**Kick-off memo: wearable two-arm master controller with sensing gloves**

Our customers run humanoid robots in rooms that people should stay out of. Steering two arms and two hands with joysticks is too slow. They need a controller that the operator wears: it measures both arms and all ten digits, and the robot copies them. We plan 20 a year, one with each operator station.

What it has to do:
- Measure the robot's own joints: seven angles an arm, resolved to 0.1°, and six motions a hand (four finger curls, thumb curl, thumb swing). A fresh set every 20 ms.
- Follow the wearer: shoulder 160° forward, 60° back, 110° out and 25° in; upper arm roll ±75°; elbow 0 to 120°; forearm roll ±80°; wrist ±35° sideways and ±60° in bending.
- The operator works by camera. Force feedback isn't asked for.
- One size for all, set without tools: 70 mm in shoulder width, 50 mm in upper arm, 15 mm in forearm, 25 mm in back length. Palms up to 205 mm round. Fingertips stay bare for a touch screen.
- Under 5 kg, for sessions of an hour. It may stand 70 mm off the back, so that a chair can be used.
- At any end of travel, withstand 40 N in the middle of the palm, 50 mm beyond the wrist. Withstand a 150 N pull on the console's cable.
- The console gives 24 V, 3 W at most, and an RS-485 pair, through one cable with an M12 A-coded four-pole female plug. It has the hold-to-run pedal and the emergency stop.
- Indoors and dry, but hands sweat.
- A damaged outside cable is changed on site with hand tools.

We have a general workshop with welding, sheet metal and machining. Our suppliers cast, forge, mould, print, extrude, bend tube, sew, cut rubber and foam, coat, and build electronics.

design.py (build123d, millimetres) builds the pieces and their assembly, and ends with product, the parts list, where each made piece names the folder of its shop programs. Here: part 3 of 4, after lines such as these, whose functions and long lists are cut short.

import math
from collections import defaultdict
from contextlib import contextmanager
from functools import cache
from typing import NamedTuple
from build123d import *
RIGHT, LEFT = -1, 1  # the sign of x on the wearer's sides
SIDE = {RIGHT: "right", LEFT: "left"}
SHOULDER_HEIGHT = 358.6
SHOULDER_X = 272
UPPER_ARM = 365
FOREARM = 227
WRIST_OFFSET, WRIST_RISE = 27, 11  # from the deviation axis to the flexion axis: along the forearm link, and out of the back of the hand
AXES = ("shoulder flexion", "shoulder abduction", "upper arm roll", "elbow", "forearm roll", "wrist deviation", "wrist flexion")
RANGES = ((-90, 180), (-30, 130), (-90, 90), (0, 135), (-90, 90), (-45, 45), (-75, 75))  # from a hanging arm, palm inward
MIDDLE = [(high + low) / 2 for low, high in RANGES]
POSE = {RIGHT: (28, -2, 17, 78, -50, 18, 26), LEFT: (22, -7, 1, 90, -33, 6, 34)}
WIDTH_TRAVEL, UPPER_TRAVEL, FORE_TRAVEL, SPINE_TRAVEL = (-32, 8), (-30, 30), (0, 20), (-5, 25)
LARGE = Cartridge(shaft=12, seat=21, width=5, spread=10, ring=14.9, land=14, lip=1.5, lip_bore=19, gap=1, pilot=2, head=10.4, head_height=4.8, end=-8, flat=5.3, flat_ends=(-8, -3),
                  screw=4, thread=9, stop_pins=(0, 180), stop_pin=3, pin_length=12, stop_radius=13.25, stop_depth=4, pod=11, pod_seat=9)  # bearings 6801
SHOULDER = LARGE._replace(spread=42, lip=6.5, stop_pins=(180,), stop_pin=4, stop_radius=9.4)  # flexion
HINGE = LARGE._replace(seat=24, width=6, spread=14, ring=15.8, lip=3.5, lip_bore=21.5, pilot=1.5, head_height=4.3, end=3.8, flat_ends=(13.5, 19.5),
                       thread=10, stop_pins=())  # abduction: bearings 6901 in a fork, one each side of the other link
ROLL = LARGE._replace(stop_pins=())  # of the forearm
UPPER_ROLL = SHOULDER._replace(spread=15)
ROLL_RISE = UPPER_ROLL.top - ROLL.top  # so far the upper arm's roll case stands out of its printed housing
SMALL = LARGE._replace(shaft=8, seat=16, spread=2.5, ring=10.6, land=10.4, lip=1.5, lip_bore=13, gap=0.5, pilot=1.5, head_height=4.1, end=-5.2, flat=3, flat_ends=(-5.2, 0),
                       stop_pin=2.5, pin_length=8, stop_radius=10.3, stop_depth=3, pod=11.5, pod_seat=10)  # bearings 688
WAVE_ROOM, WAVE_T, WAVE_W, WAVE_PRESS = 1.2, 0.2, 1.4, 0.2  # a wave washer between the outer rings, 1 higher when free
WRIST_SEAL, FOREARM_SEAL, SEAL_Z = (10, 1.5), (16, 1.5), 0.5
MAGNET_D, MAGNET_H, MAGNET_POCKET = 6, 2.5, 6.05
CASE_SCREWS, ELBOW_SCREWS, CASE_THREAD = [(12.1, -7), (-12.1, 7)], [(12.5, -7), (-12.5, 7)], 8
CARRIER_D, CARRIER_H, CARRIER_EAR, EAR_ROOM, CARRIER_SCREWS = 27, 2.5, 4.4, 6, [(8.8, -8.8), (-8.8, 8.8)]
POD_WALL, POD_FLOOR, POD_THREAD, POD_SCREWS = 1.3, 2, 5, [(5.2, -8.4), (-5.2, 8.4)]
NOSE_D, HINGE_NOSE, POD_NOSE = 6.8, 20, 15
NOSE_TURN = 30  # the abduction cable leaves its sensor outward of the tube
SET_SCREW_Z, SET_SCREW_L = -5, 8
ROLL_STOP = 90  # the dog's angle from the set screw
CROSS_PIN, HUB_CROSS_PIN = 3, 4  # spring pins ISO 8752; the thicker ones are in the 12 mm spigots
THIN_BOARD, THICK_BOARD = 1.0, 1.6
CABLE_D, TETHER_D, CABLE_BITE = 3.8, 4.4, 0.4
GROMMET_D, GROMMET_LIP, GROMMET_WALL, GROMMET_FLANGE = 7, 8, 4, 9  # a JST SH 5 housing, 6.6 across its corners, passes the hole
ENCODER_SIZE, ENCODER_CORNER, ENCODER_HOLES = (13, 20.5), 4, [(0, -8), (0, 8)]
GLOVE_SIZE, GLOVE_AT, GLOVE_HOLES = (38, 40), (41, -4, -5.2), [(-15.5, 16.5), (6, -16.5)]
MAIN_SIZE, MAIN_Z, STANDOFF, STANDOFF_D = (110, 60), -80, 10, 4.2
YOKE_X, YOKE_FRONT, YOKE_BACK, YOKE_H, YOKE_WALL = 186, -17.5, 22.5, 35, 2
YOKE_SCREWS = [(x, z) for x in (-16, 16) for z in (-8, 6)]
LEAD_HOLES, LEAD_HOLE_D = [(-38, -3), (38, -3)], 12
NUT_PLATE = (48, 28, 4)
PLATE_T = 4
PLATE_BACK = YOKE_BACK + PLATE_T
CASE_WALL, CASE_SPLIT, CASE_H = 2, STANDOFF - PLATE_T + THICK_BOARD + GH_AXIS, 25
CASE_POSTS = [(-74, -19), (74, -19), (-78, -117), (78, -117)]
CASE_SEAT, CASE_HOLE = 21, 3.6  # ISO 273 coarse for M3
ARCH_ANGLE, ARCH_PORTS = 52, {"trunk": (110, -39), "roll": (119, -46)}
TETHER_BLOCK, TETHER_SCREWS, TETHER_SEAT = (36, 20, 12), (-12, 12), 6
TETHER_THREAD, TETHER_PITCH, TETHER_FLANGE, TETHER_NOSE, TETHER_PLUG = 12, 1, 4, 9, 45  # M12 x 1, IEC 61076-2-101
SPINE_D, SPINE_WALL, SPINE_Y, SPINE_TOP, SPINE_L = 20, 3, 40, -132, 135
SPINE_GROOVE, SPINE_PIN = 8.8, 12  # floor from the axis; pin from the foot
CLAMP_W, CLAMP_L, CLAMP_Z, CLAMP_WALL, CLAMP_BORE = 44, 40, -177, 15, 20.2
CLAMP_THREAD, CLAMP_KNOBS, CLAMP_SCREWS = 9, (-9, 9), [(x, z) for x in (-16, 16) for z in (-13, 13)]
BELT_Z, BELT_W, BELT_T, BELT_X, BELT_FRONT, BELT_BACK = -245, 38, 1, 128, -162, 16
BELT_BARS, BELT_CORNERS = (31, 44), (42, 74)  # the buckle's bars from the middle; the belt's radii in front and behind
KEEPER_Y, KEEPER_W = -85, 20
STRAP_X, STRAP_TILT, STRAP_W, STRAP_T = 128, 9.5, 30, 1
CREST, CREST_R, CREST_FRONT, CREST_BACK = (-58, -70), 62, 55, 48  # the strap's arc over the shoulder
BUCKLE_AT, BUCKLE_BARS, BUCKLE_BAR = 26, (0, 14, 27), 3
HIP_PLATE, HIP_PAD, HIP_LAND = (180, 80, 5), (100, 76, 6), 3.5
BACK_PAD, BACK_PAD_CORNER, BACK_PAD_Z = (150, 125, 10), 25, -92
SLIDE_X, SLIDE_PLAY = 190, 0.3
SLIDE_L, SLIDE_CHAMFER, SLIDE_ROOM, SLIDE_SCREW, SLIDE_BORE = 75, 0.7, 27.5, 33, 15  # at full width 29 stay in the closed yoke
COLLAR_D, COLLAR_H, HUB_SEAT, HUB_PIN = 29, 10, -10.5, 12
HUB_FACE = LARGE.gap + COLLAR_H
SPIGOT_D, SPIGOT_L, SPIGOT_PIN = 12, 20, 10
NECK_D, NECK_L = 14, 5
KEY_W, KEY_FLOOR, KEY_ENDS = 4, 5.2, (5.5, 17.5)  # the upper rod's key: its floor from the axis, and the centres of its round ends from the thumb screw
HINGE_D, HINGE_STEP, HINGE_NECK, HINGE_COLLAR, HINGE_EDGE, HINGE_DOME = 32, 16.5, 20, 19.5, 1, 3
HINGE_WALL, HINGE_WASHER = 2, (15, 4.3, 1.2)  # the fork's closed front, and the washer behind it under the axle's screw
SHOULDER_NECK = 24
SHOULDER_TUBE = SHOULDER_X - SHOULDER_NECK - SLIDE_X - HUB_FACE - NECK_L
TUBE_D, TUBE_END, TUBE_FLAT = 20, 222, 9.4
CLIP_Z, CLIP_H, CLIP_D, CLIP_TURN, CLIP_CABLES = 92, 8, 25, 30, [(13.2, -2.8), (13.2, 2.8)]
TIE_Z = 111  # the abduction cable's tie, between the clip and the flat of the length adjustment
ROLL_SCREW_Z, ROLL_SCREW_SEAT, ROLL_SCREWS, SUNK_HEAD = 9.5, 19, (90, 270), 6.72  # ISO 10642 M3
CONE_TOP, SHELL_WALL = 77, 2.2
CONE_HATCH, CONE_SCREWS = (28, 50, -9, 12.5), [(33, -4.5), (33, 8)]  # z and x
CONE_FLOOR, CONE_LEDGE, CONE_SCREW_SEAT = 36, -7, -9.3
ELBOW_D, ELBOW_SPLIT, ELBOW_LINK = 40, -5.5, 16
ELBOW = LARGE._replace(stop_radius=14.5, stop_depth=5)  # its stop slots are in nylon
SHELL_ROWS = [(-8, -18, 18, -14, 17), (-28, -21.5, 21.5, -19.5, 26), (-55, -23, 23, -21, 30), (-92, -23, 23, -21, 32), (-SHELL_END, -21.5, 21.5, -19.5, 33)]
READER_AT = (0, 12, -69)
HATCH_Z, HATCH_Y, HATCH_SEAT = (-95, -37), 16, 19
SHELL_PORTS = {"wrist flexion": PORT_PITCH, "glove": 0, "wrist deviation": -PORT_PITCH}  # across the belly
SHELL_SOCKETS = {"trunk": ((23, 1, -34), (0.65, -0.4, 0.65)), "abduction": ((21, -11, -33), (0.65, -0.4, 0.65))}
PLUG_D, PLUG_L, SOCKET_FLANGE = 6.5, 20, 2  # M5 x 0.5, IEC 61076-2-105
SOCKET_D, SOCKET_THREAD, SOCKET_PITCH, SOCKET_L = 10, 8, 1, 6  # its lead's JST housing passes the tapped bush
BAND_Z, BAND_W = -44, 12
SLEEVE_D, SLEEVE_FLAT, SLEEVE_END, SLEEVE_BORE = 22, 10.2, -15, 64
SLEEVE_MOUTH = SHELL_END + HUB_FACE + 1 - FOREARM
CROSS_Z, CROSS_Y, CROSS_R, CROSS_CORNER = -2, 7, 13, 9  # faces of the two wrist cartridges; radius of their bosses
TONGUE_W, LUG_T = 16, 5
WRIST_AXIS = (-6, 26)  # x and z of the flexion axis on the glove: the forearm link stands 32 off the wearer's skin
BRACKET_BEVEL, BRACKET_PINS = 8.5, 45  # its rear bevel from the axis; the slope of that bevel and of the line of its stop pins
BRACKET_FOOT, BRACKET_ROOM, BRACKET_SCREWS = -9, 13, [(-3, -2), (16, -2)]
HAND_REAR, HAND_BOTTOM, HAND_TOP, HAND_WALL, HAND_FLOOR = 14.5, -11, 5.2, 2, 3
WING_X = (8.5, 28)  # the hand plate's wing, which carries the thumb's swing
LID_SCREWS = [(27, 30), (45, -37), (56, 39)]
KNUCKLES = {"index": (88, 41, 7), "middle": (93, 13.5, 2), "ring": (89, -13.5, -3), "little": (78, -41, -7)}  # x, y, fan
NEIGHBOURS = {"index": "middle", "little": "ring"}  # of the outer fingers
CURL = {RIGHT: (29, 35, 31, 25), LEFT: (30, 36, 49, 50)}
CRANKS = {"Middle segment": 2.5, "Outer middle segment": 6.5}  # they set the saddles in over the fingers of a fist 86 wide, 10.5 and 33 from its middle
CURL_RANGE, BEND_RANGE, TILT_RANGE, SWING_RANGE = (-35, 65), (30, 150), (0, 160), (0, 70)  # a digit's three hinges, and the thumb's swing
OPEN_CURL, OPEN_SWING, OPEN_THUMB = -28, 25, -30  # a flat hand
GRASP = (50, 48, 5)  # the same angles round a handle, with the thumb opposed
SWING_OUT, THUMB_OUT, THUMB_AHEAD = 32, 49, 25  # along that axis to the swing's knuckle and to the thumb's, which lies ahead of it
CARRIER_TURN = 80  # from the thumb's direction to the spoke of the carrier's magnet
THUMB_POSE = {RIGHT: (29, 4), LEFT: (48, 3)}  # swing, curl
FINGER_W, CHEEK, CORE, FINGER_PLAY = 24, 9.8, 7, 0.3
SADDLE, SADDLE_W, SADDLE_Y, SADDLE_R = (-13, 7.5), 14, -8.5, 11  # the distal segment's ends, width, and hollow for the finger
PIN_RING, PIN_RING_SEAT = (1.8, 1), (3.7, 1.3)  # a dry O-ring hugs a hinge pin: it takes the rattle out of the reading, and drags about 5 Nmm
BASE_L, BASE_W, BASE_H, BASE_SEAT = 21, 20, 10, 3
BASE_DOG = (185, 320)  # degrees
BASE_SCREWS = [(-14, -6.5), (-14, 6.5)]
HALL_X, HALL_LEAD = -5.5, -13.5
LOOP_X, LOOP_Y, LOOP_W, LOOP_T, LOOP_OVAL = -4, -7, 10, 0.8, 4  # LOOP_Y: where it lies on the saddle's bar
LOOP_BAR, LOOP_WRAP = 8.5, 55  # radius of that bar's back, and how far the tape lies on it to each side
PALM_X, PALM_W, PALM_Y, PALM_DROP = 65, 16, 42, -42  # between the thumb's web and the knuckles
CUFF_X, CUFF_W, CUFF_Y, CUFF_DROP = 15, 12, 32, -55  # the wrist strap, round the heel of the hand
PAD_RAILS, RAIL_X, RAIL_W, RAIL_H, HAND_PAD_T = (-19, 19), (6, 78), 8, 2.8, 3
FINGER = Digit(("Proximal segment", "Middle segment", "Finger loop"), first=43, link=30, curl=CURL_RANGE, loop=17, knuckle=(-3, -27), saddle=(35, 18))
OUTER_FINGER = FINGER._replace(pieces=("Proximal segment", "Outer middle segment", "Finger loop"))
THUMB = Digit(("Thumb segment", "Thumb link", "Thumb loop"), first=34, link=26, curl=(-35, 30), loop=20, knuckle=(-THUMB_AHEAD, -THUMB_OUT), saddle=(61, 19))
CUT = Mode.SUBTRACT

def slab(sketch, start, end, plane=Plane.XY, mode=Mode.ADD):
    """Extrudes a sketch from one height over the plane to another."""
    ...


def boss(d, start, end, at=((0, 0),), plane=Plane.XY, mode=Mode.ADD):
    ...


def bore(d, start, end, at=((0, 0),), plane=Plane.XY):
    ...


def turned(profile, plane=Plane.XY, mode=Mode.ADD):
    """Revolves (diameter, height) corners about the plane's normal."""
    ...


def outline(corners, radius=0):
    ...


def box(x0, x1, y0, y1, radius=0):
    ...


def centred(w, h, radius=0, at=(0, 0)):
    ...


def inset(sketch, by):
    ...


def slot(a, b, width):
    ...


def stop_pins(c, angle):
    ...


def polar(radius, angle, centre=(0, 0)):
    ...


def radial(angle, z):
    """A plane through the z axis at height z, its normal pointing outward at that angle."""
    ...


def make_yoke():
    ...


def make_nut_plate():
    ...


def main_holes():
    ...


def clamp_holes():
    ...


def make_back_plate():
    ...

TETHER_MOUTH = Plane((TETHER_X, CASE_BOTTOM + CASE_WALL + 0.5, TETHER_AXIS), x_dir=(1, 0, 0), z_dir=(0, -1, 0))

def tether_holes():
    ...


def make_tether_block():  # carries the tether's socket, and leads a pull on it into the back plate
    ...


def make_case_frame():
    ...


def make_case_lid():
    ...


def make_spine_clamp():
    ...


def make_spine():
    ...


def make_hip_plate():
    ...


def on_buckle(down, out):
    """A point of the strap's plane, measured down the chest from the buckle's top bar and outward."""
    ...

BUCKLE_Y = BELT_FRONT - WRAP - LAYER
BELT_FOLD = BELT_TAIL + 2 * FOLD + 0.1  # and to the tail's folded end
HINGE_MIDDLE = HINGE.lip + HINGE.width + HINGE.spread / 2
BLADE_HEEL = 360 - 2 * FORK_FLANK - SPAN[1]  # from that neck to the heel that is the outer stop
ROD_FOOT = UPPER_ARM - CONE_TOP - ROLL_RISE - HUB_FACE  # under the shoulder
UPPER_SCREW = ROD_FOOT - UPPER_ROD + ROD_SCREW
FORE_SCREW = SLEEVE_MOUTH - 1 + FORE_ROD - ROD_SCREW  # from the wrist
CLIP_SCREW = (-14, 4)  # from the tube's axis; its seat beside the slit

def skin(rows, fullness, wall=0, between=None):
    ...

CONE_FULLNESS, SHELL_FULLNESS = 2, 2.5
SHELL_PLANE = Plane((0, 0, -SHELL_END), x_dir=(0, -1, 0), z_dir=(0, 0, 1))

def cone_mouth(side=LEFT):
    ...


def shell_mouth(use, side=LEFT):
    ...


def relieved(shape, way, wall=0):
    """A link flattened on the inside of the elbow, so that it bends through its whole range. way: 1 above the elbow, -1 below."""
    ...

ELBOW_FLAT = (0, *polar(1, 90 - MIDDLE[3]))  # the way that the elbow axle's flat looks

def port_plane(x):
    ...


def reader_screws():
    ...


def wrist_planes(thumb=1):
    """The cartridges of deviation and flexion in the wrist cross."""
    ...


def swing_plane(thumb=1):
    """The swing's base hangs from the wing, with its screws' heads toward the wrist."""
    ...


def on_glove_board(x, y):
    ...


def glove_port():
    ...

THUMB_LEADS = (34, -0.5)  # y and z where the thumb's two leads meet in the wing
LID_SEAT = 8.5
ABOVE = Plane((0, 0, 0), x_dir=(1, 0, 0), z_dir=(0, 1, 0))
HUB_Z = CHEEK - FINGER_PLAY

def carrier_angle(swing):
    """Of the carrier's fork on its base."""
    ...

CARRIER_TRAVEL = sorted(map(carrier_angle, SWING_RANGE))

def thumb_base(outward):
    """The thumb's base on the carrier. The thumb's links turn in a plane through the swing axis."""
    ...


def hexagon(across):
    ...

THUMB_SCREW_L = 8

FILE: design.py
def panel_socket(mouth):
    with BuildPart() as part:
        turned([(0, -SOCKET_L), (SOCKET_THREAD, -SOCKET_L), (SOCKET_THREAD, 0), (SOCKET_D, 0), (SOCKET_D, SOCKET_FLANGE), (5, SOCKET_FLANGE), (5, SOCKET_FLANGE + mouth), (0, SOCKET_FLANGE + mouth)])
        slab(centred(SOCKET_D, SOCKET_D - 1), -SOCKET_L, 10, mode=Mode.INTERSECT)
    return part.part


def make_panel_socket():  # with pins, for the 5 V bus
    return panel_socket(4)


def make_sensor_socket():  # with sleeves, for the 3.3 V sensors
    return panel_socket(-4.5)


def plug(mouth):
    with BuildPart() as part:
        turned([(5, 0), (PLUG_D, 0), (PLUG_D, 6), (5.8, 6), (5.8, 7), (PLUG_D, 7), (PLUG_D, 15), (4.8, PLUG_L), (0, PLUG_L), (0, mouth), (5, mouth)])
    return part.part


def make_plug():
    return plug(4.5)


def make_sensor_plug():
    return plug(-4)


def make_tether_socket():  # with pins; the live side has the sleeves
    with BuildPart() as part:
        boss(TETHER_THREAD, -TETHER_BLOCK[2], TETHER_FLANGE + TETHER_NOSE)
        slab(hexagon(15), 0, TETHER_FLANGE)
    return part.part


def make_tether_plug():  # its nut, and the body and bend sleeve that are moulded onto the cable
    with BuildPart() as part:
        nut = [(0, TETHER_NOSE), (TETHER_THREAD, TETHER_NOSE), (TETHER_THREAD, 0), (14.5, 0), (14.5, 11), (12, 11), (12, 12)]
        turned([*nut, (14, 12), (14, 26), (9.5, 29), (6, TETHER_PLUG), (0, TETHER_PLUG)])
    return part.part


def make_grommet():  # as its hole squeezes it onto the cable; its slit is left out
    grip, foot = CABLE_D - CABLE_BITE, -GROMMET_WALL - 1.5
    with BuildPart() as part:
        lip = [(CABLE_D, foot), (GROMMET_D - 0.6, foot), (GROMMET_LIP, -GROMMET_WALL), (GROMMET_D, -GROMMET_WALL)]
        turned([*lip, (GROMMET_D, 0), (GROMMET_FLANGE, 0), (GROMMET_FLANGE, 1.2), (5.4, 3), (CABLE_D, 3), (CABLE_D, 0.5), (grip, 0), (grip, -3), (CABLE_D, -3.5)])
    return part.part


def make_lead_bush():
    with BuildPart() as part:
        wall = PLATE_T + YOKE_WALL
        lip = [(9, -wall - 1.5), (LEAD_HOLE_D - 0.6, -wall - 1.5), (LEAD_HOLE_D + 1, -wall), (LEAD_HOLE_D, -wall)]
        turned([*lip, (LEAD_HOLE_D, 0), (14, 0), (14, 1.2), (10.5, 1.2), (9, 0.4)])
    return part.part


def make_ladder_lock():
    inner = STRAP_W / 2 + 0.5
    with BuildPart() as part:
        boss(BUCKLE_BAR, -inner, inner, [(x, 0) for x in BUCKLE_BARS])
        for start in (inner, -inner - 3):
            slab(slot((-1, 0), (BUCKLE_BARS[-1] + 3, 0), 6), start, start + 3)
    return part.part


def make_belt_buckle():  # its two halves, latched, each with a ladder lock
    inner = BELT_W / 2 + 0.25
    with BuildPart() as part:
        slab(centred(2 * BELT_BARS[0] - 12, 11, 3), -inner - 3, inner + 3)
        boss(BUCKLE_BAR, -inner, inner, [(side * x, 0) for side in SIDE for x in BELT_BARS])
        for start in (inner, -inner - 3):
            slab(slot((-BELT_BARS[1], 0), (BELT_BARS[1], 0), 7), start, start + 3)
        bore(18, -6, 6, [(0, -inner - 7), (0, inner + 7)], Plane.XZ)
    return part.part


def make_belt_keeper():
    room = box(-BELT_T / 2, BELT_FOLD + BELT_T / 2, -BELT_W / 2 - 0.5, BELT_W / 2 + 0.5, 0.5)
    with BuildPart() as part:
        slab(inset(room, -STRAP_T), -KEEPER_W / 2, KEEPER_W / 2)
        slab(room, -KEEPER_W, KEEPER_W, mode=CUT)
    return part.part


def make_cable_band():
    """A hook-and-loop tie round the left forearm, with its loose tail."""
    between = (BAND_Z - BAND_W, BAND_Z)
    with BuildPart() as part:
        add(relieved(skin(SHELL_ROWS, SHELL_FULLNESS, -1.2, between), -1, -1.2))
        slab(outline([(-4, 27), (-5.5, 26.5), (-20, 42), (-19, 43)]), *between)
        add(relieved(skin(SHELL_ROWS, SHELL_FULLNESS, -0.03), -1, -0.03), mode=CUT)
    return part.part


# ---- Laying the copies out

UP, DOWN = (0, 0, 1), (0, 0, -1)
BLACK_STEEL = "blackened steel"


def axes(origin=(0, 0, 0), z=UP, x=None):
    return Plane(origin, x_dir=x, z_dir=z).location


def point(frame, *at):
    return [round(v, 4) for v in (frame * Pos(*at)).position]


def way(frame, *along):
    return [round(v, 6) for v in ((frame * Pos(*along)).position - frame.position).normalized()]


def pitch_point(a, first, b, second):
    """The pin that lies first from a and second from b, to the right of the line from a to b."""
    span = math.dist(a, b)
    corner = math.degrees(math.acos((first**2 + span**2 - second**2) / (2 * first * span)))
    return polar(first, heading_of(a, b) - corner, a)


def heading_of(a, b):
    return math.degrees(math.atan2(b[1] - a[1], b[0] - a[0]))


def digit_pose(digit, curl):
    """A digit's three hinges on a middling hand, at that curl of its first segment."""
    second = polar(digit.first, -curl)
    third = pitch_point(digit.knuckle, math.hypot(*digit.saddle), second, digit.link)
    link, bone = heading_of(second, third), heading_of(digit.knuckle, third) - heading_of((0, 0), digit.saddle)
    return curl, round(-curl - link), round(bone - link)


def digit_move(side, title, curl):
    """How far a digit's three hinges turn from where they are drawn, to reach that curl."""
    digit, posed = (THUMB, THUMB_POSE[side][1]) if title == "thumb" else (FINGER, dict(zip(KNUCKLES, CURL[side]))[title])
    hinges = zip(("", " middle", " tip"), digit_pose(digit, curl), digit_pose(digit, posed))
    return {f"{SIDE[side]} {title}{hinge}": now - drawn for hinge, now, drawn in hinges}


class Layout:
    """Gathers the copies' places in their order of assembly, with what joins and moves them."""

    def __init__(self):
        self.places, self.bodies = defaultdict(list), defaultdict(list)
        self.order, self.joins, self.joints, self.stops, self.slings, self.harnesses = [], [], [], [], [], []
        self.steps = self.order

    def copy(self, piece, place, body):
        self.places[piece].append(place)
        self.bodies[body].append(name := f"{piece}-{len(self.places[piece])}")
        return name

    def put(self, piece, place, body, comes=UP, travel=30, **joined):
        """One copy in a step of its own. It comes from a direction of its own frame, or is "threaded" or "wound" in place."""
        name = self.copy(piece, place, body)
        self.steps.append({"put": [name], "in_place": comes} if isinstance(comes, str) else {"put": [name], "from": way(place, *comes), "travel": travel})
        self.joins += [[name, other, how] for how, other in joined.items()]
        return name

    def pattern(self, piece, frame, spots, height, body, travel=30, **joined):
        """Like copies side by side on a face, in one step."""
        names = [self.copy(piece, frame * Pos(x, y, height), body) for x, y in spots]
        self.steps.append({"put": names, "from": way(frame, *UP), "travel": travel})
        self.joins += [[name, other, how] for name in names for how, other in joined.items()]
        return names

    @contextmanager
    def group(self, name, comes, travel=40):
        outer, self.steps = self.steps, []
        yield
        outer += [{"group": name, "steps": self.steps}, {"put": [f"@{name}"], "from": comes, "travel": travel}]
        self.steps = outer

    def hinge(self, name, on, moves, frame, axis, travel, posed, stop, after=None, drag=None):
        """drag: an O-ring and what it hugs. Without one the wearer holds the hinge, and let go it swings down.
        after: where other joints stand for it to have room for all its travel; none of them locks it."""
        ends = [end - posed for end in travel]
        joint = {"name": name, "type": "hinge", "on": on, "moves": moves, "at": point(frame, 0, 0, 0), "axis": axis, "range": ends, "holds_by": drag or "hand"}
        self.joints.append(joint | ({"after": after} if after else {}))
        self.stops += [{"joint": name, "at": end, "between": stop} for end in ends]

    def slide(self, name, on, moves, frame, axis, travel, clamp):
        self.joints.append({"name": name, "type": "slide", "on": on, "moves": moves, "at": point(frame, 0, 0, 0), "axis": axis, "range": list(travel), "holds_by": clamp})
        self.stops += [{"joint": name, "at": end, "between": clamp} for end in travel]


robot = Layout()
put, pattern, group = robot.put, robot.pattern, robot.group
TORSO = Pos(0, 0, SHOULDER_HEIGHT)
BACK = TORSO * axes((0, PLATE_BACK, 0), (0, 1, 0), (-1, 0, 0))  # the rear face of the back plate
FLIP = Rot(X=180)

def lay_back():
    plate = put("Back plate", BACK * Pos(0, 0, -PLATE_T), "frame")
    pattern("Standoff", BACK, main_holes(), -PLATE_T, "frame", press=plate)
    yoke = put("Yoke", TORSO, "frame", (0, -1, 0))
    put("Nut plate", BACK * Pos(0, 0, -PLATE_T - YOKE_WALL - NUT_PLATE[2]), "frame", (1, 0, 0), YOKE_X + 30)
    pattern("Button screw M4x10", BACK, YOKE_SCREWS, 0, "frame")
    pattern("Lead bush", BACK, LEAD_HOLES, 0, "frame", snap=yoke)
    clamp = TORSO * Pos(0, SPINE_Y, CLAMP_Z)
    put("Spine clamp", clamp, "frame", (0, 1, 0))
    pattern("Button screw M4x10", BACK * Rot(Y=180), clamp_holes(), PLATE_T, "frame")
    foot = TORSO * Pos(0, SPINE_Y, SPINE_TOP - SPINE_L)
    spine = put("Spine", foot, "hip", DOWN, 80)
    knobs = pattern("Thumb screw", clamp * Plane.ZX.location, [(z, 0) for z in CLAMP_KNOBS], SPINE_GROOVE + THUMB_SCREW_L, "frame")
    put("Hip plate", TORSO * axes((0, BELT_BACK + BELT_T / 2, BELT_Z), (0, 1, 0), (-1, 0, 0)), "hip", (0, -1, 0), 50)
    put("Spring pin 3x30", foot * radial(0, SPINE_PIN).location * Pos(0, 0, -15), "hip", travel=40, press=spine)
    robot.slide("spine length", "frame", "hip", clamp, list(DOWN), SPINE_TRAVEL, [knobs[0], spine])
    robot.stops[-1]["between"] = [knobs[1], spine]
    put("Main board", BACK * Pos(0, MAIN_Z, STANDOFF - PLATE_T), "frame")
    pattern("Button screw M3x10", BACK, main_holes(), STANDOFF - PLATE_T + THICK_BOARD, "frame")
    put("Case frame", BACK, "frame")
    with group("tether socket", way(BACK, *UP)):
        put("Tether block", BACK * TETHER_MOUTH.location, "frame")
        put("Tether socket", BACK * TETHER_MOUTH.location, "frame")
    pattern("Cap screw M4x10", BACK, tether_holes(), TETHER_SEAT, "frame")


def close_back():
    put("Case lid", BACK, "frame")
    pattern("Cap screw M3x25", BACK, CASE_POSTS, CASE_SEAT, "frame")
    put("Tether plug", BACK * TETHER_MOUTH.location * Pos(0, 0, TETHER_FLANGE), "frame", travel=12)
    put("Back pad", BACK * Pos(0, BACK_PAD_Z, -PLATE_T - BACK_PAD[2]), "frame", DOWN, glue="Back plate-1")
    belt = put("Waist belt", TORSO * Pos(0, 0, BELT_Z), "hip", "threaded", glue="Hip plate-1")
    put("Hip pad", TORSO * axes((0, BELT_BACK + BELT_T / 2 - HIP_LAND, BELT_Z), (0, -1, 0), (1, 0, 0)), "hip", glue="Hip plate-1")
    put("Belt buckle", TORSO * Pos(0, BUCKLE_Y, BELT_Z), "hip", (0, -1, 0), 12)
    for side in SIDE:
        plane = TORSO * Pos(side * STRAP_X, 0, 0) * Rot(Y=side * STRAP_TILT) * Plane.YZ.location
        strap = put("Shoulder strap", plane, "frame", "threaded", tie="Back plate-1")
        put("Shoulder pad", plane, "frame", (-0.3, -1, 0), 20, sew=strap)
        put("Top strap", plane, "frame", "threaded", tie="Back plate-1", sew=strap)
        lock = put("Ladder lock", plane * Pos(*on_buckle(0, 0)) * Rot(Z=180 + CREST_FRONT), "frame", (-1, 0, 0), 8, tie=strap)
        front = put("Front strap", plane, "frame", "threaded", tie=lock, sew=belt)
        robot.slings.append([front, "frame", "hip"])
        put("Belt keeper", TORSO * axes((side * BELT_X, KEEPER_Y, BELT_Z), (0, 1, 0), (side, 0, 0)), "hip", "threaded", sew=belt)


def lay_bearing(kind, z, case, housing, clocked, fixed, turning):
    outer = robot.copy(f"{kind} outer ring", housing * Pos(0, 0, z), fixed)
    inner = robot.copy(f"{kind} inner ring", clocked * Pos(0, 0, z), turning)
    robot.steps.append({"put": [outer, inner], "from": way(housing, *UP), "travel": SLIDE_L})
    robot.joins.append([outer, case, "glue"])


def lay_axle(c, piece, clocked, body):
    shaft = put(piece, clocked, body, travel=SLIDE_L + 10)
    put("Magnet", clocked * Pos(0, 0, c.magnet - MAGNET_H), body, travel=SLIDE_L, glue=shaft)


def lay_bearings(c, case, housing, clocked, fixed, turning, sealed=None):
    """Bearings, spacers, axle and magnet of one cartridge. housing and clocked are its frame on the two bodies. Gives a sealed joint's O-ring and what it hugs.
    The axle's screw clamps the inner rings solid. The wave washer pushes the outer rings apart with 20 N, whatever the spacers' lengths,
    and slow retaining compound sets round them while the front one is held on its lip."""
    wrist = "Wrist " if c is SMALL else ""
    own = {SHOULDER: "Shoulder ", UPPER_ROLL: "Upper "}.get(c, wrist)
    named = lambda piece, prefix=own: (prefix + piece).capitalize()
    lay_bearing(named("bearing", wrist), c.lip, case, housing, clocked, fixed, turning)
    put(named("outer spacer"), housing * Pos(0, 0, c.lip + c.width), fixed, travel=SLIDE_L)
    put(named("wave washer", wrist), housing * Pos(0, 0, c.stack - c.width - WAVE_ROOM), fixed, travel=SLIDE_L)
    put(named("inner spacer"), clocked * Pos(0, 0, c.lip + c.width), turning, travel=SLIDE_L)
    lay_bearing(named("bearing", wrist), c.stack - c.width, case, housing, clocked, fixed, turning)
    lay_axle(c, named("axle"), clocked, turning)
    if sealed:
        return [put(f"{sealed} seal", housing * Pos(0, 0, SEAL_Z), fixed, DOWN, 10), put(f"{sealed} spacer", clocked, turning, DOWN)]
    put("Shoulder spacer" if c.lip == SHOULDER.lip else "Spacer ring", clocked, turning, DOWN)


def lay_encoder(c, housing, body):
    encoder = put("Encoder board", housing * Pos(0, 0, c.board), body, travel=50)
    pattern("Tapping screw 2.2x6.5", housing, ENCODER_HOLES, c.board + THIN_BOARD, body)
    return encoder


def lay_stop_pins(c, clocked, spots, body, link):
    """The pins of a stop; gives the first."""
    piece = {SHOULDER: "Roll stop pin", UPPER_ROLL: "Roll stop pin", SMALL: "Wrist stop pin"}.get(c, "Stop pin")
    return pattern(piece, clocked, spots, c.pin_foot, body, 15, glue=link)[0]


def lay_set_screw(clocked, body, z=SET_SCREW_Z):
    put("Set screw", clocked * radial(0, z).location * Pos(0, 0, LARGE.flat + SET_SCREW_L), body, travel=15)


def lay_pin_ring(eye, body):
    return put("Pin ring", eye * Pos(0, 0, HUB_Z - PIN_RING_SEAT[1] + PIN_RING[1] / 2), body, travel=5)


def lay_roll_unit(c, name, piece, housing, hub, fixed, turning, sealed=None):
    """A roll joint as it is built on the bench. Gives its encoder, its stop, its hub and what drags in it."""
    case = put(piece, housing, fixed)
    drag = lay_bearings(c, case, housing, hub, fixed, turning, sealed)
    if c.stop_pins:
        with group(f"{name} hub", way(hub, *DOWN)):
            collar = put("Roll hub", hub, turning)
            lay_stop_pins(c, hub, stop_pins(c, ROLL_STOP), turning, collar)
    else:
        collar = put("Roll hub", hub, turning, DOWN)
    put("Cap screw M4x10", hub * Pos(0, 0, HUB_SEAT) * FLIP, turning, travel=35)
    lay_set_screw(hub, turning)
    put("Sensor carrier", housing * Pos(0, 0, c.top - LARGE.top), fixed)
    pattern("Cap screw M2x6", housing, CARRIER_SCREWS, c.top + CARRIER_H, fixed)
    return lay_encoder(c, housing, fixed), [collar, case], collar, drag


def lay_cross_pin(length, frame, body, into, d=HUB_CROSS_PIN):
    """A pin along the frame's y axis, centred on its origin."""
    put(f"Spring pin {d}x{length}", frame * axes((0, -length / 2, 0), (0, 1, 0)), body, travel=length + 4, press=into)


def lay_socket(use, mouth, body, shell):
    """Its lead is fed through the bush first."""
    put("Socket bush", mouth, body, travel=10, glue=shell)
    return put("Panel socket" if use == "trunk" else "Sensor socket", mouth, body, travel=12), mouth


def lay_plug(use, mouth, body):
    """The M5 plug on a panel socket; gives it and the frame at which its cable leaves."""
    return put("Plug" if use == "trunk" else "Sensor plug", mouth * Pos(0, 0, SOCKET_FLANGE), body, travel=8), mouth * Pos(0, 0, SOCKET_FLANGE + PLUG_L)


def link_frames(side):
    """The frame of each of the arm's seven links, on the axis that carries it."""
    flexion, abduction, roll, elbow, twist, deviation, bend = POSE[side]
    f1 = TORSO * Pos(side * SHOULDER_X, 0, 0) * Rot(X=-flexion)
    f2 = f1 * Rot(Y=-side * abduction)
    f3 = f2 * Pos(0, 0, -UPPER_ARM) * Rot(Z=-side * roll)
    f4 = f3 * Rot(X=-elbow)
    f5 = f4 * Pos(0, 0, -FOREARM) * Rot(Z=-side * twist) * axes(z=(side, 0, 0), x=DOWN)
    f6 = f5 * Rot(Z=-side * deviation)
    f7 = f6 * Pos(WRIST_OFFSET, 0, WRIST_RISE) * Rot(Y=bend)
    return f1, f2, f3, f4, f5, f6, f7


def hand_frame(side):
    return link_frames(side)[6] * Pos(-WRIST_AXIS[0], 0, -WRIST_AXIS[1])


class Arm:
    """One arm with its glove, from the yoke outward."""

    def __init__(self, side):
        self.side, self.thumb, self.frames, self.palm = side, -side, link_frames(side), hand_frame(side)
        self.encoders, self.housings, self.covers, self.sockets, self.plugs, self.grommets = {}, {}, {}, {}, {}, {}
        self.halls, self.loops = [], []

    def named(self, *things):
        names = [f"{SIDE[self.side]} {thing}" for thing in things]
        return names if len(names) > 1 else names[0]

    def handed(self, piece):
        return self.named(piece).capitalize()

    def axis(self, k, on, moves, direction, stop, room=(), drag=None):
        """room: other axes and their angles, at which the hand passes the wearer's body."""
        after = {self.named(AXES[other]): angle - POSE[self.side][other] for other, angle in room}
        robot.hinge(self.named(AXES[k]), on, moves, self.housings[k], way(self.frames[k], *direction), RANGES[k], POSE[self.side][k], stop, after, drag)

    def lay_shoulder(self):
        s, (f1, f2, *_) = self.side, self.frames
        slide, shoulder, upper = self.named("slide", "shoulder", "upper arm")
        inward = axes((s * (SLIDE_X - SHOULDER_X), 0, 0), (-s, 0, 0), (0, 1, 0))
        housing = self.housings[0] = TORSO * Pos(s * SHOULDER_X, 0, 0) * inward
        hub = f1 * Rot(X=MIDDLE[0]) * inward
        with group(slide, [s, 0, 0], SLIDE_L + 10):
            self.encoders[0], stop, collar, _ = lay_roll_unit(SHOULDER, slide, "Shoulder slide", housing, hub, slide, shoulder)
        knob = put("Thumb screw", housing * radial(0, SLIDE_SCREW).location * Pos(0, 0, YOKE_BACK), slide)
        robot.slide(self.named("width"), "frame", slide, housing, [s, 0, 0], WIDTH_TRAVEL, [knob, "Yoke-1"])
        self.axis(0, slide, shoulder, (-1, 0, 0), stop, room=[(1, 15)])
        self.slide = stop[1]

        outward = f1 * axes((-s * (SHOULDER_NECK + SHOULDER_TUBE), 0, 0), (s, 0, 0), (0, 1, 0))
        put("Neck ring", outward * Pos(0, 0, -NECK_L), shoulder)
        put("Shoulder tube", outward, shoulder)
        lay_cross_pin(16, hub * Pos(0, 0, -HUB_FACE - HUB_PIN), shoulder, collar)
        link = f1 * axes(z=(0, s, 0), x=(-s, 0, 0))
        blade = put("Hinge link", link, shoulder, (-1, 0, 0))
        lay_cross_pin(16, link * Pos(SHOULDER_NECK + SPIGOT_PIN, 0, 0), shoulder, blade)
        c, fork = HINGE, f2 * axes((0, -HINGE_MIDDLE, 0), (0, 1, 0), DOWN)
        clocked = f1 * axes((0, -HINGE_MIDDLE, 0), (0, 1, 0), (-s, 0, 0)) * Rot(Z=s * BLADE_HEEL)
        washer = clocked * Pos(0, 0, c.lip - HINGE_WASHER[2])
        with group(self.named("shoulder hinge"), way(fork, 1, 0, 0)):
            self.hinge = put("Hinge housing", fork, upper)
            put("Hinge washer", washer, shoulder, travel=40)
            lay_bearing("Hinge bearing", c.lip, self.hinge, fork, clocked, upper, shoulder)
        lay_bearing("Hinge bearing", c.stack - c.width, self.hinge, fork, clocked, upper, shoulder)
        lay_axle(c, "Hinge axle", clocked, shoulder)
        put("Axle screw M4x10", washer * FLIP, shoulder)
        lay_set_screw(clocked, shoulder, HINGE_MIDDLE)
        housing = self.housings[1] = fork * Rot(Z=-s * NOSE_TURN)
        put("Shoulder sensor case", housing, upper)
        self.encoders[1] = lay_encoder(c, housing, upper)
        self.axis(1, shoulder, upper, (0, -s, 0), [blade, self.hinge], room=[(0, 75)])

    def lay_upper_arm(self):
        s, (_, f2, f3, *_) = self.side, self.frames
        upper, rod, cone = self.named("upper arm", "upper rod", "roll housing")
        down = f2 * axes(z=DOWN, x=(0, 1, 0))
        self.tube = put("Upper tube", down, upper)
        lay_cross_pin(20, down * Pos(0, 0, HINGE_NECK + SPIGOT_PIN), upper, self.hinge, CROSS_PIN)
        self.clip_frame = f2 * Pos(0, 0, -CLIP_Z) * Rot(Z=s * CLIP_TURN - 90)
        self.clip = put("Cable clip", self.clip_frame, upper, DOWN, 140, clamp=self.tube)
        put("Tapping screw 2.2x9.5", self.clip_frame * axes((*CLIP_SCREW, 0), (0, 1, 0)), upper)
        bar = put("Upper rod", f2 * axes((0, 0, -ROD_FOOT), UP, (0, 1, 0)), rod, DOWN, 90)
        key = put("Rod key", f2 * axes((0, KEY_FLOOR, -UPPER_SCREW - KEY_ENDS[0]), (0, 1, 0), DOWN), rod, glue=bar)  # through the tube's slot
        knob = put("Thumb screw", f2 * axes((0, TUBE_FLAT, -UPPER_SCREW), (0, 1, 0)), rod)
        robot.slide(self.named("upper arm length"), upper, rod, f2 * Pos(0, 0, -TUBE_END), way(f2, *DOWN), UPPER_TRAVEL, [knob, self.tube])
        robot.stops[-1]["between"] = [key, self.tube]

        seat = axes((0, 0, CONE_TOP + ROLL_RISE), DOWN, (s, 0, 0))
        housing = self.housings[2] = f3 * seat
        hub = f2 * Pos(0, 0, -UPPER_ARM) * Rot(Z=-s * MIDDLE[2]) * seat
        with group(self.named("upper roll unit"), way(f3, *DOWN)):
            self.encoders[2], stop, collar, _ = lay_roll_unit(UPPER_ROLL, rod, "Upper roll case", housing, hub, cone, rod)
        lay_cross_pin(16, hub * Pos(0, 0, -HUB_FACE - HUB_PIN), rod, collar)
        mouth = f3 * cone_mouth(s).location
        with group(cone, way(f3, *DOWN)):
            self.cone = put(self.handed("roll housing"), f3, cone)
            self.sockets["roll"] = lay_socket("roll", mouth, cone, self.cone)
        self.lay_roll_screws(housing * Pos(0, 0, ROLL_RISE), cone)
        self.plugs["roll"] = lay_plug("roll", mouth, cone)
        self.axis(2, rod, cone, (0, 0, -s), stop, room=[(0, 75)])

    def lay_roll_screws(self, housing, body):
        for angle in ROLL_SCREWS:
            put("Countersunk screw M3x8", housing * radial(angle, ROLL_SCREW_Z).location * Pos(0, 0, ROLL_SCREW_SEAT), body, travel=15)

    def lay_forearm(self):
        s, (_, _, f3, f4, f5, *_) = self.side, self.frames
        cone, forearm, rod, sleeve = self.named("roll housing", "forearm", "forearm rod", "sleeve")
        housing = self.housings[3] = f4 * axes((s * ELBOW_SPLIT, 0, 0), (s, 0, 0), DOWN)
        clocked = f3 * axes((s * ELBOW_SPLIT, 0, 0), (s, 0, 0), ELBOW_FLAT)
        pin = lay_stop_pins(ELBOW, clocked, stop_pins(ELBOW, 90), cone, put("Elbow hub", clocked, cone, glue=self.cone))
        with group(forearm, way(housing, *UP), 60):
            shell = self.shell = put(self.handed("forearm shell"), f4, forearm)
            lay_bearings(ELBOW, shell, housing, clocked, forearm, cone)
        put("Axle screw M4x10", clocked * Pos(0, 0, HUB_SEAT) * FLIP, cone)
        lay_set_screw(clocked, cone)
        put("Elbow sensor case", housing, forearm)
        self.encoders[3] = lay_encoder(ELBOW, housing, forearm)
        self.axis(3, cone, forearm, (-1, 0, 0), [pin, shell])
        for use in SHELL_SOCKETS:
            mouth = f4 * shell_mouth(use, s).location
            self.sockets[use] = lay_socket(use, mouth, forearm, shell)
            self.plugs[use] = lay_plug(use, mouth, forearm)

        housing = self.housings[4] = f4 * SHELL_PLANE.location
        hub = f4 * Rot(Z=-s * (POSE[s][4] - MIDDLE[4])) * SHELL_PLANE.location
        with group(self.named("forearm roll unit"), way(f4, *DOWN)):
            self.encoders[4], stop, collar, seal = lay_roll_unit(ROLL, rod, "Roll case", housing, hub, forearm, rod, "Forearm")
        self.lay_roll_screws(housing, forearm)
        self.axis(4, forearm, rod, (s, 0, 0), stop, drag=seal)
        self.reader_frame = f4 * axes(READER_AT, (0, 1, 0), (1, 0, 0))
        self.reader = put("Reader board", self.reader_frame, forearm)
        along = f5 * axes(z=(1, 0, 0), x=UP)
        put("Forearm rod", along * Rot(Z=180) * Pos(0, 0, SLEEVE_MOUTH - 1), rod)
        lay_cross_pin(16, hub * Pos(0, 0, -HUB_FACE - HUB_PIN), rod, collar)
        self.sleeve = put("Forearm sleeve", along, sleeve, travel=70)
        knob = put("Thumb screw", f5 * Pos(FORE_SCREW, 0, -SLEEVE_FLAT) * FLIP, rod)
        robot.slide(self.named("forearm length"), rod, sleeve, f5, way(f5, 1, 0, 0), FORE_TRAVEL, [knob, self.sleeve])

    def lay_wrist_screw(self, clocked, body):
        under = clocked * Pos(0, 0, -SMALL.gap - LUG_T) * FLIP
        put("Wide washer", under, body, travel=10)
        put("Axle screw M4x8", under * Pos(0, 0, 1), body, travel=10)

    def lay_wrist(self):
        c, t, (*_, f5, f6, f7) = SMALL, self.thumb, self.frames
        sleeve, wrist, hand = self.named("sleeve", "wrist", "hand")
        self.housings[5], self.housings[6] = (f6 * plane.location for plane in wrist_planes(t))
        tongue_frame, ear = f5 * Pos(0, 0, CROSS_Z), f7 * axes((0, t * CROSS_Y, 0), (0, t, 0), (1, 0, 0))
        pin = lay_stop_pins(c, tongue_frame, stop_pins(c, 0), sleeve, self.sleeve)
        with group(wrist, way(f6, *UP)):
            cross = put(self.handed("wrist cross"), f6, wrist)
            deviation_seal = lay_bearings(c, cross, self.housings[5], tongue_frame, wrist, sleeve, "Wrist")
            flexion_seal = lay_bearings(c, cross, self.housings[6], ear, wrist, hand, "Wrist")
        self.lay_wrist_screw(tongue_frame, sleeve)
        self.axis(5, sleeve, wrist, (0, 0, t), [pin, cross], drag=deviation_seal)
        with group(hand, way(ear, *DOWN)):
            self.plate = put(self.handed("hand plate"), self.palm, hand)
            rear, screws = self.palm * axes((HAND_REAR, 0, 0), (-1, 0, 0), (0, -1, 0)), [(-t * y, z) for y, z in BRACKET_SCREWS]
            pattern("Insert", rear, screws, 0, hand, press=self.plate)
            self.glove = put(self.handed("glove board"), self.palm * Pos(self.on_hand(*GLOVE_AT)), hand)
            pattern("Tapping screw 2.2x6.5", self.palm, [self.on_hand(*on_glove_board(*at), 0)[:2] for at in GLOVE_HOLES], GLOVE_AT[2] + THIN_BOARD, hand)
            bracket = put(self.handed("hand bracket"), self.palm, hand, (-1, 0, 0))
            pattern("Button screw M3x10", rear, screws, LUG_T, hand)
            pin = lay_stop_pins(c, ear, stop_pins(c, -t * BRACKET_PINS), hand, bracket)
        robot.steps[-1] = {"put": [f"@{hand}"], "path": [[(c.stop_top - c.end + 1) * v for v in way(ear, *DOWN)], [40 * v for v in way(f6, 1, 0, 0)]]}
        self.lay_wrist_screw(ear, hand)
        self.axis(6, wrist, hand, (0, 1, 0), [pin, cross], drag=flexion_seal)
        for k in (5, 6):
            put("Wrist sensor case", self.housings[k], wrist)
            pattern("Cap screw M2x6", self.housings[k], POD_SCREWS, c.top + POD_FLOOR, wrist)
            self.encoders[k] = put("Encoder board", self.housings[k] * Pos(0, 0, c.board), wrist)

    def lay_knuckle(self, piece, base, on, name, travel, angle, mouth):
        """A fork with its magnet, pinned to a base with its sensor, which comes in between the fork's dogs at the angle of its mouth.
        Gives the pair that stops it and the pair that drags."""
        frame = base * Rot(Z=-angle)
        fork = put(piece, frame, name)
        put("Ring magnet", frame * Rot(Z=sum(travel) / 2), name, (0, -1, 0), 25, glue=fork)
        with group(f"{name} base", way(frame, *polar(1, mouth), 0)):
            sensor = put("Hall sensor", base, on)  # its wires are soldered and sleeved before it goes into the base
            block = put("Finger base", base, on, (1, 0, 0), glue=sensor)
            rubber = lay_pin_ring(base, on)
        self.halls.append((sensor, base))
        return [block, fork], [rubber, put("Hinge pin 2x24", frame * Pos(0, 0, FINGER_W / 2), name, press=fork)]

    def lay_base_screws(self, base, body):
        pattern("Tapping screw 2.2x13", base * ABOVE.location, BASE_SCREWS, BASE_SEAT, body)

    def base_frame(self, x, y, fan):
        return self.palm * Pos(x, self.thumb * y, 0) * Rot(Z=self.thumb * fan) * Rot(X=90)

    def lay_digit(self, title, digit, base, on, curl, outward=1):
        """outward: the way along the pins that leads away from the hand's middle."""
        name, middle, tip = self.named(title, f"{title} middle", f"{title} tip")
        _, bend, tilt = digit_pose(digit, curl)
        turned_over = Rot(X=90 - 90 * outward)
        f2 = base * Rot(Z=-curl) * Pos(digit.first, 0) * Rot(Z=-bend)
        f3 = f2 * Pos(digit.link, 0, -outward * CRANKS.get(digit.pieces[1], 0)) * Rot(Z=tilt)
        aside = digit_move(self.side, "thumb", OPEN_THUMB) if title in ("index", "middle") else {}
        if digit is THUMB:
            aside = {self.named("thumb swing"): SWING_RANGE[1] - 5 - THUMB_POSE[self.side][0]}
        stretched, raised = aside | {middle: BEND_RANGE[0] + 10 - bend}, aside | {name: OPEN_CURL - curl}
        for outer, inner in NEIGHBOURS.items():
            stretched |= digit_move(self.side, outer, GRASP[0]) if title == inner else {}
            raised |= digit_move(self.side, inner, OPEN_CURL) if title == outer else {}
        with group(name, way(base, 0, 1, 0), 15):
            (block, first), drag = self.lay_knuckle(digit.pieces[0], base, on, name, digit.curl, curl, (sum(BASE_DOG) + sum(digit.curl)) / 2)
            with group(middle, way(f2, 1, 0, 0), 20):
                link = put(digit.pieces[1], f2 * turned_over, middle)
                rubber = lay_pin_ring(f2 * turned_over, middle)
                saddle = put("Distal segment", f3, tip, (0, -1, 0), 15)
                put("Hinge pin 2x14", f3 * turned_over * Pos(0, 0, SADDLE_W / 2), middle, press=link)
            pin = put("Hinge pin 2x24", f2 * Pos(0, 0, FINGER_W / 2), name, press=first)
        self.lay_base_screws(base, on)
        self.loops.append((digit.pieces[2], f3 * axes((LOOP_X, LOOP_Y - LOOP_BAR, 0), (1, 0, 0), DOWN), tip, saddle))
        robot.hinge(name, on, name, base, way(base, *DOWN), digit.curl, curl, [block, first], stretched, drag)
        robot.hinge(middle, name, middle, f2, way(base, *DOWN), BEND_RANGE, bend, [first, link], raised | {tip: TILT_RANGE[1] - 30 - tilt}, [rubber, pin])
        robot.hinge(tip, middle, tip, f3, way(base, *UP), TILT_RANGE, tilt, [link, saddle], raised)

    def lay_thumb(self):
        swing, curl = THUMB_POSE[self.side]
        hand, carrier = self.named("hand", "thumb swing")
        root = self.palm * swing_plane(self.thumb).location
        with group(carrier, way(root, 0, 1, 0), 15):
            stop, drag = self.lay_knuckle(self.handed("thumb carrier"), root, hand, carrier, CARRIER_TRAVEL, carrier_angle(swing), 270 - CARRIER_TURN)
        self.carrier = stop[1]
        self.lay_base_screws(root, hand)
        stretched = {self.named("thumb"): OPEN_THUMB - curl, self.named("thumb middle"): BEND_RANGE[0] + 10 - digit_pose(THUMB, curl)[1]}
        robot.hinge(carrier, hand, carrier, root, way(root, *UP), SWING_RANGE, swing, stop, stretched, drag)
        self.lay_digit("thumb", THUMB, root * Rot(Z=-carrier_angle(swing)) * thumb_base(self.thumb), carrier, curl)

    def on_hand(self, x, y, z):
        return x, self.thumb * y, z

    def lay_glove(self):
        hand = self.named("hand")
        for (finger, (x, y, fan)), curl in zip(KNUCKLES.items(), CURL[self.side]):
            digit = OUTER_FINGER if finger in NEIGHBOURS else FINGER
            self.lay_digit(finger, digit, self.base_frame(x, y, fan), hand, curl, self.side if y > 0 else -self.side)
        self.lay_thumb()

    def close(self):
        """The slit grommets and the covers, once the cables are in."""
        upper, cone, forearm, wrist, hand = self.named("upper arm", "roll housing", "forearm", "wrist", "hand")
        (_, _, f3, f4, *_), palm, port = self.frames, self.palm, glove_port()
        for name, x in SHELL_PORTS.items():
            mouth = f4 * port_plane(self.side * x).location
            self.grommets[name] = put("Grommet", mouth, forearm, travel=15, snap=self.shell), mouth
        mouth = palm * axes(self.on_hand(*port.origin), self.on_hand(*port.z_dir))
        self.grommets["hand"] = put("Grommet", mouth, hand, travel=10, snap=self.plate), mouth
        put(self.handed("roll cover"), f3, cone, (0, -1, 0), 10)
        pattern("Tapping screw 2.2x9.5", f3 * Plane.XZ.location, [(self.side * x, z) for z, x in CONE_SCREWS], -CONE_SCREW_SEAT, cone, 12)
        for k, c, piece, screw, body in ((1, HINGE, "Shoulder sensor cover", "Cap screw M2x14", upper), (3, ELBOW, "Elbow sensor cover", "Tapping screw 2.2x16", forearm)):
            self.covers[k] = put(piece, self.housings[k], body, travel=8)
            pattern(screw, self.housings[k], CASE_SCREWS if c is HINGE else ELBOW_SCREWS, c.screw_seat, body, 20)
        for k in (5, 6):
            self.covers[k] = put("Wrist sensor cover", self.housings[k], wrist)
            pattern("Tapping screw 2.2x9.5", self.housings[k], ENCODER_HOLES, SMALL.screw_seat, wrist, 16)
        put("Forearm cover", f4, forearm, (0, 1, 0))
        pattern("Tapping screw 2.2x13", f4 * Plane.ZX.location, reader_screws(), HATCH_SEAT, forearm)
        if self.side == LEFT:
            put("Cable band", f4, forearm, "wound", tie=self.shell)
        put(self.handed("hand lid"), palm, hand, (3, 0, 1))  # under the bracket's nose
        pattern("Tapping screw 2.2x9.5", palm, [(x, self.thumb * y) for x, y in LID_SCREWS], LID_SEAT, hand)
        pad = Pos(0, 0, HAND_BOTTOM - RAIL_H) * (Pos(0, 0, -HAND_PAD_T) if self.side == RIGHT else FLIP)
        put("Hand pad", palm * pad, hand, (0, 0, self.side), 10, glue=self.plate)
        for piece, x in (("Palm strap", PALM_X), ("Wrist strap", CUFF_X)):
            put(piece, palm * axes((x, 0, 0), (self.thumb, 0, 0), (0, self.thumb, 0)), hand, "threaded", tie=self.plate)
        for piece, place, body, saddle in self.loops:  # a dab of hot-melt keeps an opened tape in its slot; warmed, it lets a worn one out
            put(piece, place, body, "threaded", glue=saddle)


def lay_out():
    lay_back()
    arms = [Arm(side) for side in SIDE]
    for arm in arms:
        arm.lay_shoulder()
        arm.lay_upper_arm()
        arm.lay_forearm()
        arm.lay_wrist()
        arm.lay_glove()
        open_until = robot.steps[-1]["put"][-1]
        arm.close()
        wire_arm(arm, open_until)
    wire_tether()
    close_back()
    rank = {"frame": 0}
    while len(rank) < len(robot.bodies):
        rank |= {joint["moves"]: rank[joint["on"]] + 1 for joint in robot.joints if joint["on"] in rank}
    robot.joints.sort(key=lambda joint: rank[joint["moves"]])


# ---- Wiring
# Rails: 24 V 0.12 A from the robot's console (fused there at 1 A), by the tether and its M12 plug, through fuse F1 (0.5 A) on the main board;
#        5 V 0.45 A from the main board's converter, by the trunk cables to the readers and by the glove cables to the gloves;
#        3.3 V up to 0.12 A from a regulator on each of those boards, for its own sensors.
# Inputs: shoulder flexion and upper arm roll encoders: main board, I2C, by the yoke leads and the roll cables;
#         abduction, elbow, forearm roll and both wrist encoders: reader board, I2C, each by a cable or lead of its own;
#         six Hall sensors a hand: the glove board's converter inputs, by three wires each;
#         a push button on each glove board, which sets a new thumb's zero.
# No plug fits a socket of another voltage: on the boards 3.3 V has four poles, 5 V five and 24 V six; outside, 3.3 V and 5 V are of opposite gender.
# Each cable's screen is joined to its GND core at the end nearer the main board.
# There are no motors, brakes or fans. Both hands are taken, so the hold-to-run pedal and the emergency stop are the console's.

I2C, BUS, TETHER = ("+3V3", "SDA", "SCL", "GND"), ("+5V", "CANH", "CANL", "GND"), ("+24V", "RS485_A", "RS485_B", "GND")
COLOURS = ("red", "white", "blue", "black")
TETHER_PINS = (1, 2, 4, 3)  # of those nets in the M12 socket, which has its supply on 1 and 3
MAIN_SOCKETS = {RIGHT: {"trunk": "J2", "roll": "J3", "flexion": "J4"}, LEFT: {"trunk": "J5", "roll": "J6", "flexion": "J7"}}
READER_SOCKETS = {RIGHT: {"elbow": "J1", "abduction": "J2", "trunk": "J3", "forearm roll": "J4", "wrist deviation": "J7", "glove": "J6", "wrist flexion": "J5"},
                  LEFT: {"elbow": "J4", "abduction": "J2", "trunk": "J3", "forearm roll": "J1", "wrist deviation": "J5", "glove": "J6", "wrist flexion": "J7"}}
ENCODER_AMPS, HALL_AMPS, GLOVE_AMPS, TRUNK_AMPS, TETHER_AMPS = 0.015, 0.006, 0.07, 0.18, 0.12
FREE_LENGTHS = {  # of each harness, between its ends and holds in turn
    "trunk cable": (60, 372, 338), "roll cable": (75, 350, 212), "abduction cable": (14.2, 110, 321), "glove cable": (37.4, 212, 19.5),
    "wrist deviation cable": (37.5, 222, 9.15), "wrist flexion cable": (37.5, 222, 9.15), "tether": (590,), "tether lead": (72,),
    "yoke lead": (190,), "roll lead": (48,), "elbow lead": (65,), "forearm roll lead": (88,), "trunk lead": (36,), "abduction lead": (44,),
    "index lead": (45,), "middle lead": (33,), "ring lead": (25,), "little lead": (32,), "thumb swing lead": (60,), "thumb lead": (15.5, 82)}


def main_i2c(side):
    bus = 1 if side == RIGHT else 2
    return "+3V3", f"SDA{bus}", f"SCL{bus}", "GND"


def harness(name, after, ends, holds, via, cover=None, **conductors):
    lengths, run = iter(FREE_LENGTHS[name.lower().removeprefix("right ").removeprefix("left ")]), []
    for stop in via[:-1]:
        run += [stop, next(lengths)] if isinstance(stop, str) else [stop]
    run.append(via[-1])
    robot.harnesses.append({"name": name, "after": after, "ends": dict(zip("ab", ends)), "holds": holds, "runs": [{"via": run, "cover": cover} if cover else run], **conductors})


def cable(nets, amps, kind="4x0.08 screened twisted pair robot cable", d=CABLE_D, colours=COLOURS):
    cores = [[net, str(pin), str(pin), colour, amps if net in (nets[0], "GND") else 0.005] for pin, (net, colour) in enumerate(zip(nets, colours), 1)]
    return {"cables": [{"kind": kind, "d": d, "from": "a", "to": "b", "cores": cores}]}


def leads(nets, amps, colours=COLOURS, size="AWG30", pins=(1, 2, 3, 4)):
    return {"wires": [[net, f"a.{k}", f"b.{pin}", f"{size} silicone {colour}", amps] for k, (net, colour, pin) in enumerate(zip(nets, colours, pins), 1)]}


def on_board(copy, ref="J1"):
    return {"board": copy, "ref": ref, "keyed": "numbered label"}


def grip(copy, frame, at, along):
    return {"by": copy, "at": point(frame, *at), "along": way(frame, *along)}


def case_grip(at, angle):
    return grip("Case lid-1", BACK, (*polar(-4.5, angle, at), CASE_SPLIT), (*polar(1, angle), 0))

def wire_arm(arm, after):
    s, t, (_, f2, f3, f4, *_) = arm.side, arm.thumb, arm.frames
    led = lambda frame, *spots: [point(frame, s * x, y, z) for x, y, z in spots]  # x outward
    in_hand = lambda frame, *spots: [point(frame, x, t * y, z) for x, y, z in spots]  # y toward the thumb
    main = lambda use: on_board("Main board-1", MAIN_SOCKETS[s][use])
    reader = lambda use: on_board(arm.reader, READER_SOCKETS[s][use])
    encoder = lambda k: on_board(arm.encoders[k])
    buried = lambda k: encoder(k) | {"after": arm.encoders[k]}  # plugged on the bench
    case = lambda use: case_grip((-s * ARCH_PORTS[use][0], ARCH_PORTS[use][1]), 90 + s * (90 - ARCH_ANGLE))
    clip = lambda outer: grip(arm.clip, arm.clip_frame, (CLIP_CABLES[1][0], s * outer * CLIP_CABLES[1][1], 0), DOWN)
    nose = lambda k, c, x: grip(arm.covers[k], arm.housings[k], (x - 3, 0, c.cable), (1, 0, 0))
    grommet = lambda use: grip(*arm.grommets[use], (0, 0, -1.5), UP) | {"after": arm.grommets[use][0]}
    plug = lambda use: {"on": arm.sockets[use][0], "drawn": arm.plugs[use][0], "by": "M5 4", "keyed": "coloured ring",
                        "at": point(arm.plugs[use][1], 0, 0, 0), "out": way(arm.plugs[use][1], *UP)}
    tail = lambda use: {"on": arm.sockets[use][0], "by": "lead", "at": point(arm.sockets[use][1], 0, 0, -SOCKET_L), "out": way(arm.sockets[use][1], *DOWN),
                        "row": way(arm.sockets[use][1], 0, 1, 0), "pitch": 0.9}
    from_main = [a if a == b else f"{a}>{b}" for a, b in zip(main_i2c(s), I2C)]

    def lay(name, *words, **conductors):
        harness(arm.handed(name), after, *words, **conductors)

    # The free loops
    lay("trunk cable", (main("trunk"), plug("trunk")), {"case": case("trunk"), "clip": clip(1)},
        ["a", "case", *led(TORSO, (165, 34, 20), (238, 12, 62)), *led(f2, (24, -16, 4), (14, -12, -50)), "clip",
         *led(f2, (20, -8, -140), (52, -8, -190), (90, -12, -255), (76, -18, -322)), "b"], **cable(BUS, TRUNK_AMPS))
    lay("roll cable", (main("roll"), plug("roll")), {"case": case("roll"), "clip": clip(-1)},
        ["a", "case", *led(TORSO, (174, 33, 16), (238, 6, 54)), *led(f2, (13, -23, 4), (6, -17, -50)), "clip",
         *led(f2, (16, -17, -142), (42, -17, -190), (32, -8, -235)), "b"], **cable(from_main, ENCODER_AMPS))
    tie = {"tie": arm.tube, "at": point(f2, s * 10.6, 6.2, -TIE_Z), "along": way(f2, *DOWN)}
    lay("abduction cable", (encoder(1), plug("abduction")), {"nose": nose(1, HINGE, HINGE_NOSE), "tie": tie},
        ["a", "nose", *led(f2, (28, 27, -56), (23, 19, -82)), "tie", *led(f2, (19, 6, -145), (46, 2, -190), (86, -3, -255), (68, -14, -316)), "b"], **cable(I2C, ENCODER_AMPS))
    lay("glove cable", (reader("glove"), on_board(arm.glove)), {"forearm": grommet("glove"), "hand": grommet("hand")},
        ["a", "forearm", *led(f4, (10, 64, -165), (10, 60, -215)), "hand", "b"], **cable(BUS, GLOVE_AMPS))
    lay("wrist deviation cable", (reader("wrist deviation"), encoder(5)), {"nose": nose(5, SMALL, POD_NOSE), "forearm": grommet("wrist deviation")},
        ["a", "forearm", *led(f4, (2, 66, -148), (26, 66, -168), (28, 34, -182)), "nose", "b"], **cable(I2C, ENCODER_AMPS))
    lay("wrist flexion cable", (reader("wrist flexion"), encoder(6)), {"nose": nose(6, SMALL, POD_NOSE), "forearm": grommet("wrist flexion")},
        ["a", "forearm", *led(f4, (24, 56, -152), (52, 44, -168), (60, 6, -168), (38, -22, -192)), "nose", "b"], **cable(I2C, ENCODER_AMPS))

    # Leads under the covers
    lay("yoke lead", (main("flexion"), buried(0)), {},
        ["a", *led(TORSO, (32, 37, -22), (38, 24, -3), (46, -4, -3), (58, -9, 7), (72, 4, -6), (88, -4, 2), (106, 9, 0)), "b"], **leads(from_main, ENCODER_AMPS))
    lay("roll lead", (tail("roll"), encoder(2)), {}, ["a", *led(f3, (19, 0, 53), (14, 0, 46)), "b"], **leads(I2C, ENCODER_AMPS))
    lay("elbow lead", (encoder(3), reader("elbow") | {"fitted_in_place": True}), {}, ["a", *led(f4, (24, 0, -12), (17, 0, -14), (11.5, 0, -19), (11, 0, -29), (12, 12, -41)), "b"], **leads(I2C, ENCODER_AMPS))
    lay("forearm roll lead", (buried(4), reader("forearm roll")), {}, ["a", *led(f4, (-2, -13, -89), (-8, -4, -66), (-12, 5, -43)), "b"], **leads(I2C, ENCODER_AMPS))
    lay("trunk lead", (tail("trunk"), reader("trunk")), {}, ["a", point(f4, 4 + s * 2, 6, -40), "b"], **leads(BUS, TRUNK_AMPS))
    lay("abduction lead", (tail("abduction"), reader("abduction")), {}, ["a", point(f4, -3, 2, -42), "b"], **leads(I2C, ENCODER_AMPS))
    for k, (digit, (sensor, base)) in enumerate(zip([*KNUCKLES, "thumb swing", "thumb"], arm.halls), 1):
        legs = {"on": sensor, "by": "solder", "at": point(base, HALL_LEAD, 0, 0), "out": way(base, -1, 0, 0), "row": way(base, *UP), "pitch": 1.27, "after": sensor}
        holds, via = {}, [point(base, -BASE_L, 0, 0)]
        if digit == "thumb swing":
            via += in_hand(arm.palm, (18, 35, 0.5), (20, 27, 0), (32, 21, 4))
        if digit == "thumb":
            holds = {"carrier": grip(arm.carrier, base, (-THUMB_AHEAD - 5.5, 0, 0), (-1, 0, 0))}
            via = ["carrier", *in_hand(arm.palm, (0, 54, -4), (1, 39, -1), (WING_X[0], *THUMB_LEADS), (17, 30, -1.5), (25, 22, 1))]
        lay(f"{digit} lead", (legs, on_board(arm.glove, f"J{k + 1}")), holds, ["a", *via, "b"], **leads(("+3V3", "GND", f"HALL{k}"), HALL_AMPS, ("white", "black", "grey")))


def wire_tether():
    """A slack lead joins the board to the socket, so that no pull on the tether reaches the board."""
    mouth = BACK * TETHER_MOUTH.location
    tail = {"on": "Tether socket-1", "by": "lead", "at": point(mouth, 0, 0, -TETHER_BLOCK[2]), "out": way(mouth, *DOWN), "row": way(mouth, 1, 0, 0), "pitch": 1.6}
    plug = {"on": "Tether socket-1", "drawn": "Tether plug-1", "by": "M12 4", "at": point(mouth, 0, 0, TETHER_FLANGE + TETHER_PLUG), "out": way(mouth, *UP)}
    console = {"by": "open", "at": point(TORSO, -160, 95, -753), "out": list(UP)}
    nets = [net for _, net in sorted(zip(TETHER_PINS, TETHER))]
    harness("Tether lead", "Tether socket-1", (on_board("Main board-1"), tail), {}, ["a", point(mouth, -18, 0, -38), "b"], **leads(TETHER, TETHER_AMPS, size="AWG26", pins=TETHER_PINS))
    harness("Tether", "Tether plug-1", (plug, console), {}, ["a", point(TORSO, -128, 52, -310), point(TORSO, -158, 80, -500), "b"],
            **cable(nets, TETHER_AMPS, "4x0.14 screened twisted pair robot cable", TETHER_D, ("brown", *COLOURS[1:])))



def gesture(angles, curl, swing, thumb, seconds):
    """Both arms at the given angles from a hanging arm."""
    move = {}
    for side, name in SIDE.items():
        move |= {f"{name} {axis}": angle - posed for axis, angle, posed in zip(AXES, angles, POSE[side])}
        move[f"{name} thumb swing"] = swing - THUMB_POSE[side][0]
        for title in (*KNUCKLES, "thumb"):
            move |= digit_move(side, title, thumb if title == "thumb" else curl)
    return {"move": move, "seconds": seconds}


def show():
    moves = [gesture((5, 35, -40, 60, -10, -10, 0), OPEN_CURL, OPEN_SWING, OPEN_THUMB, 1.5),
             gesture((45, 10, 10, 40, 80, 0, -20), OPEN_CURL, 60, OPEN_THUMB, 1.5),
             gesture((45, 10, 10, 40, 80, 0, -5), *GRASP, 0.7),
             gesture((110, 15, 5, 35, 40, -15, 0), *GRASP, 1.2),
             gesture((25, 15, 20, 125, -65, 20, 15), *GRASP, 1.3)]
    return [*moves, {"move": dict.fromkeys(moves[0]["move"], 0), "seconds": 1}]


def thread(male, d, pitch, start, end):
    return {"male": male, "d": d, "pitch": pitch, "from": [0, 0, start], "to": [0, 0, end]}


def copies(piece, shape):
    return [place * shape for place in robot.places[piece]]


if __name__ == "__main__":
    lay_out()
    assembly = Compound(children=[
        *copies("Yoke", make_yoke()),  # Yoke
        *copies("Nut plate", make_nut_plate()),  # Nut plate
        *copies("Back plate", make_back_plate()),  # Back plate
        *copies("Case frame", make_case_frame()),  # Case frame
        *copies("Case lid", make_case_lid()),  # Case lid
        *copies("Tether block", make_tether_block()),  # Tether block
        *copies("Spine clamp", make_spine_clamp()),  # Spine clamp
        *copies("Spine", make_spine()),  # Spine
        *copies("Hip plate", make_hip_plate()),  # Hip plate
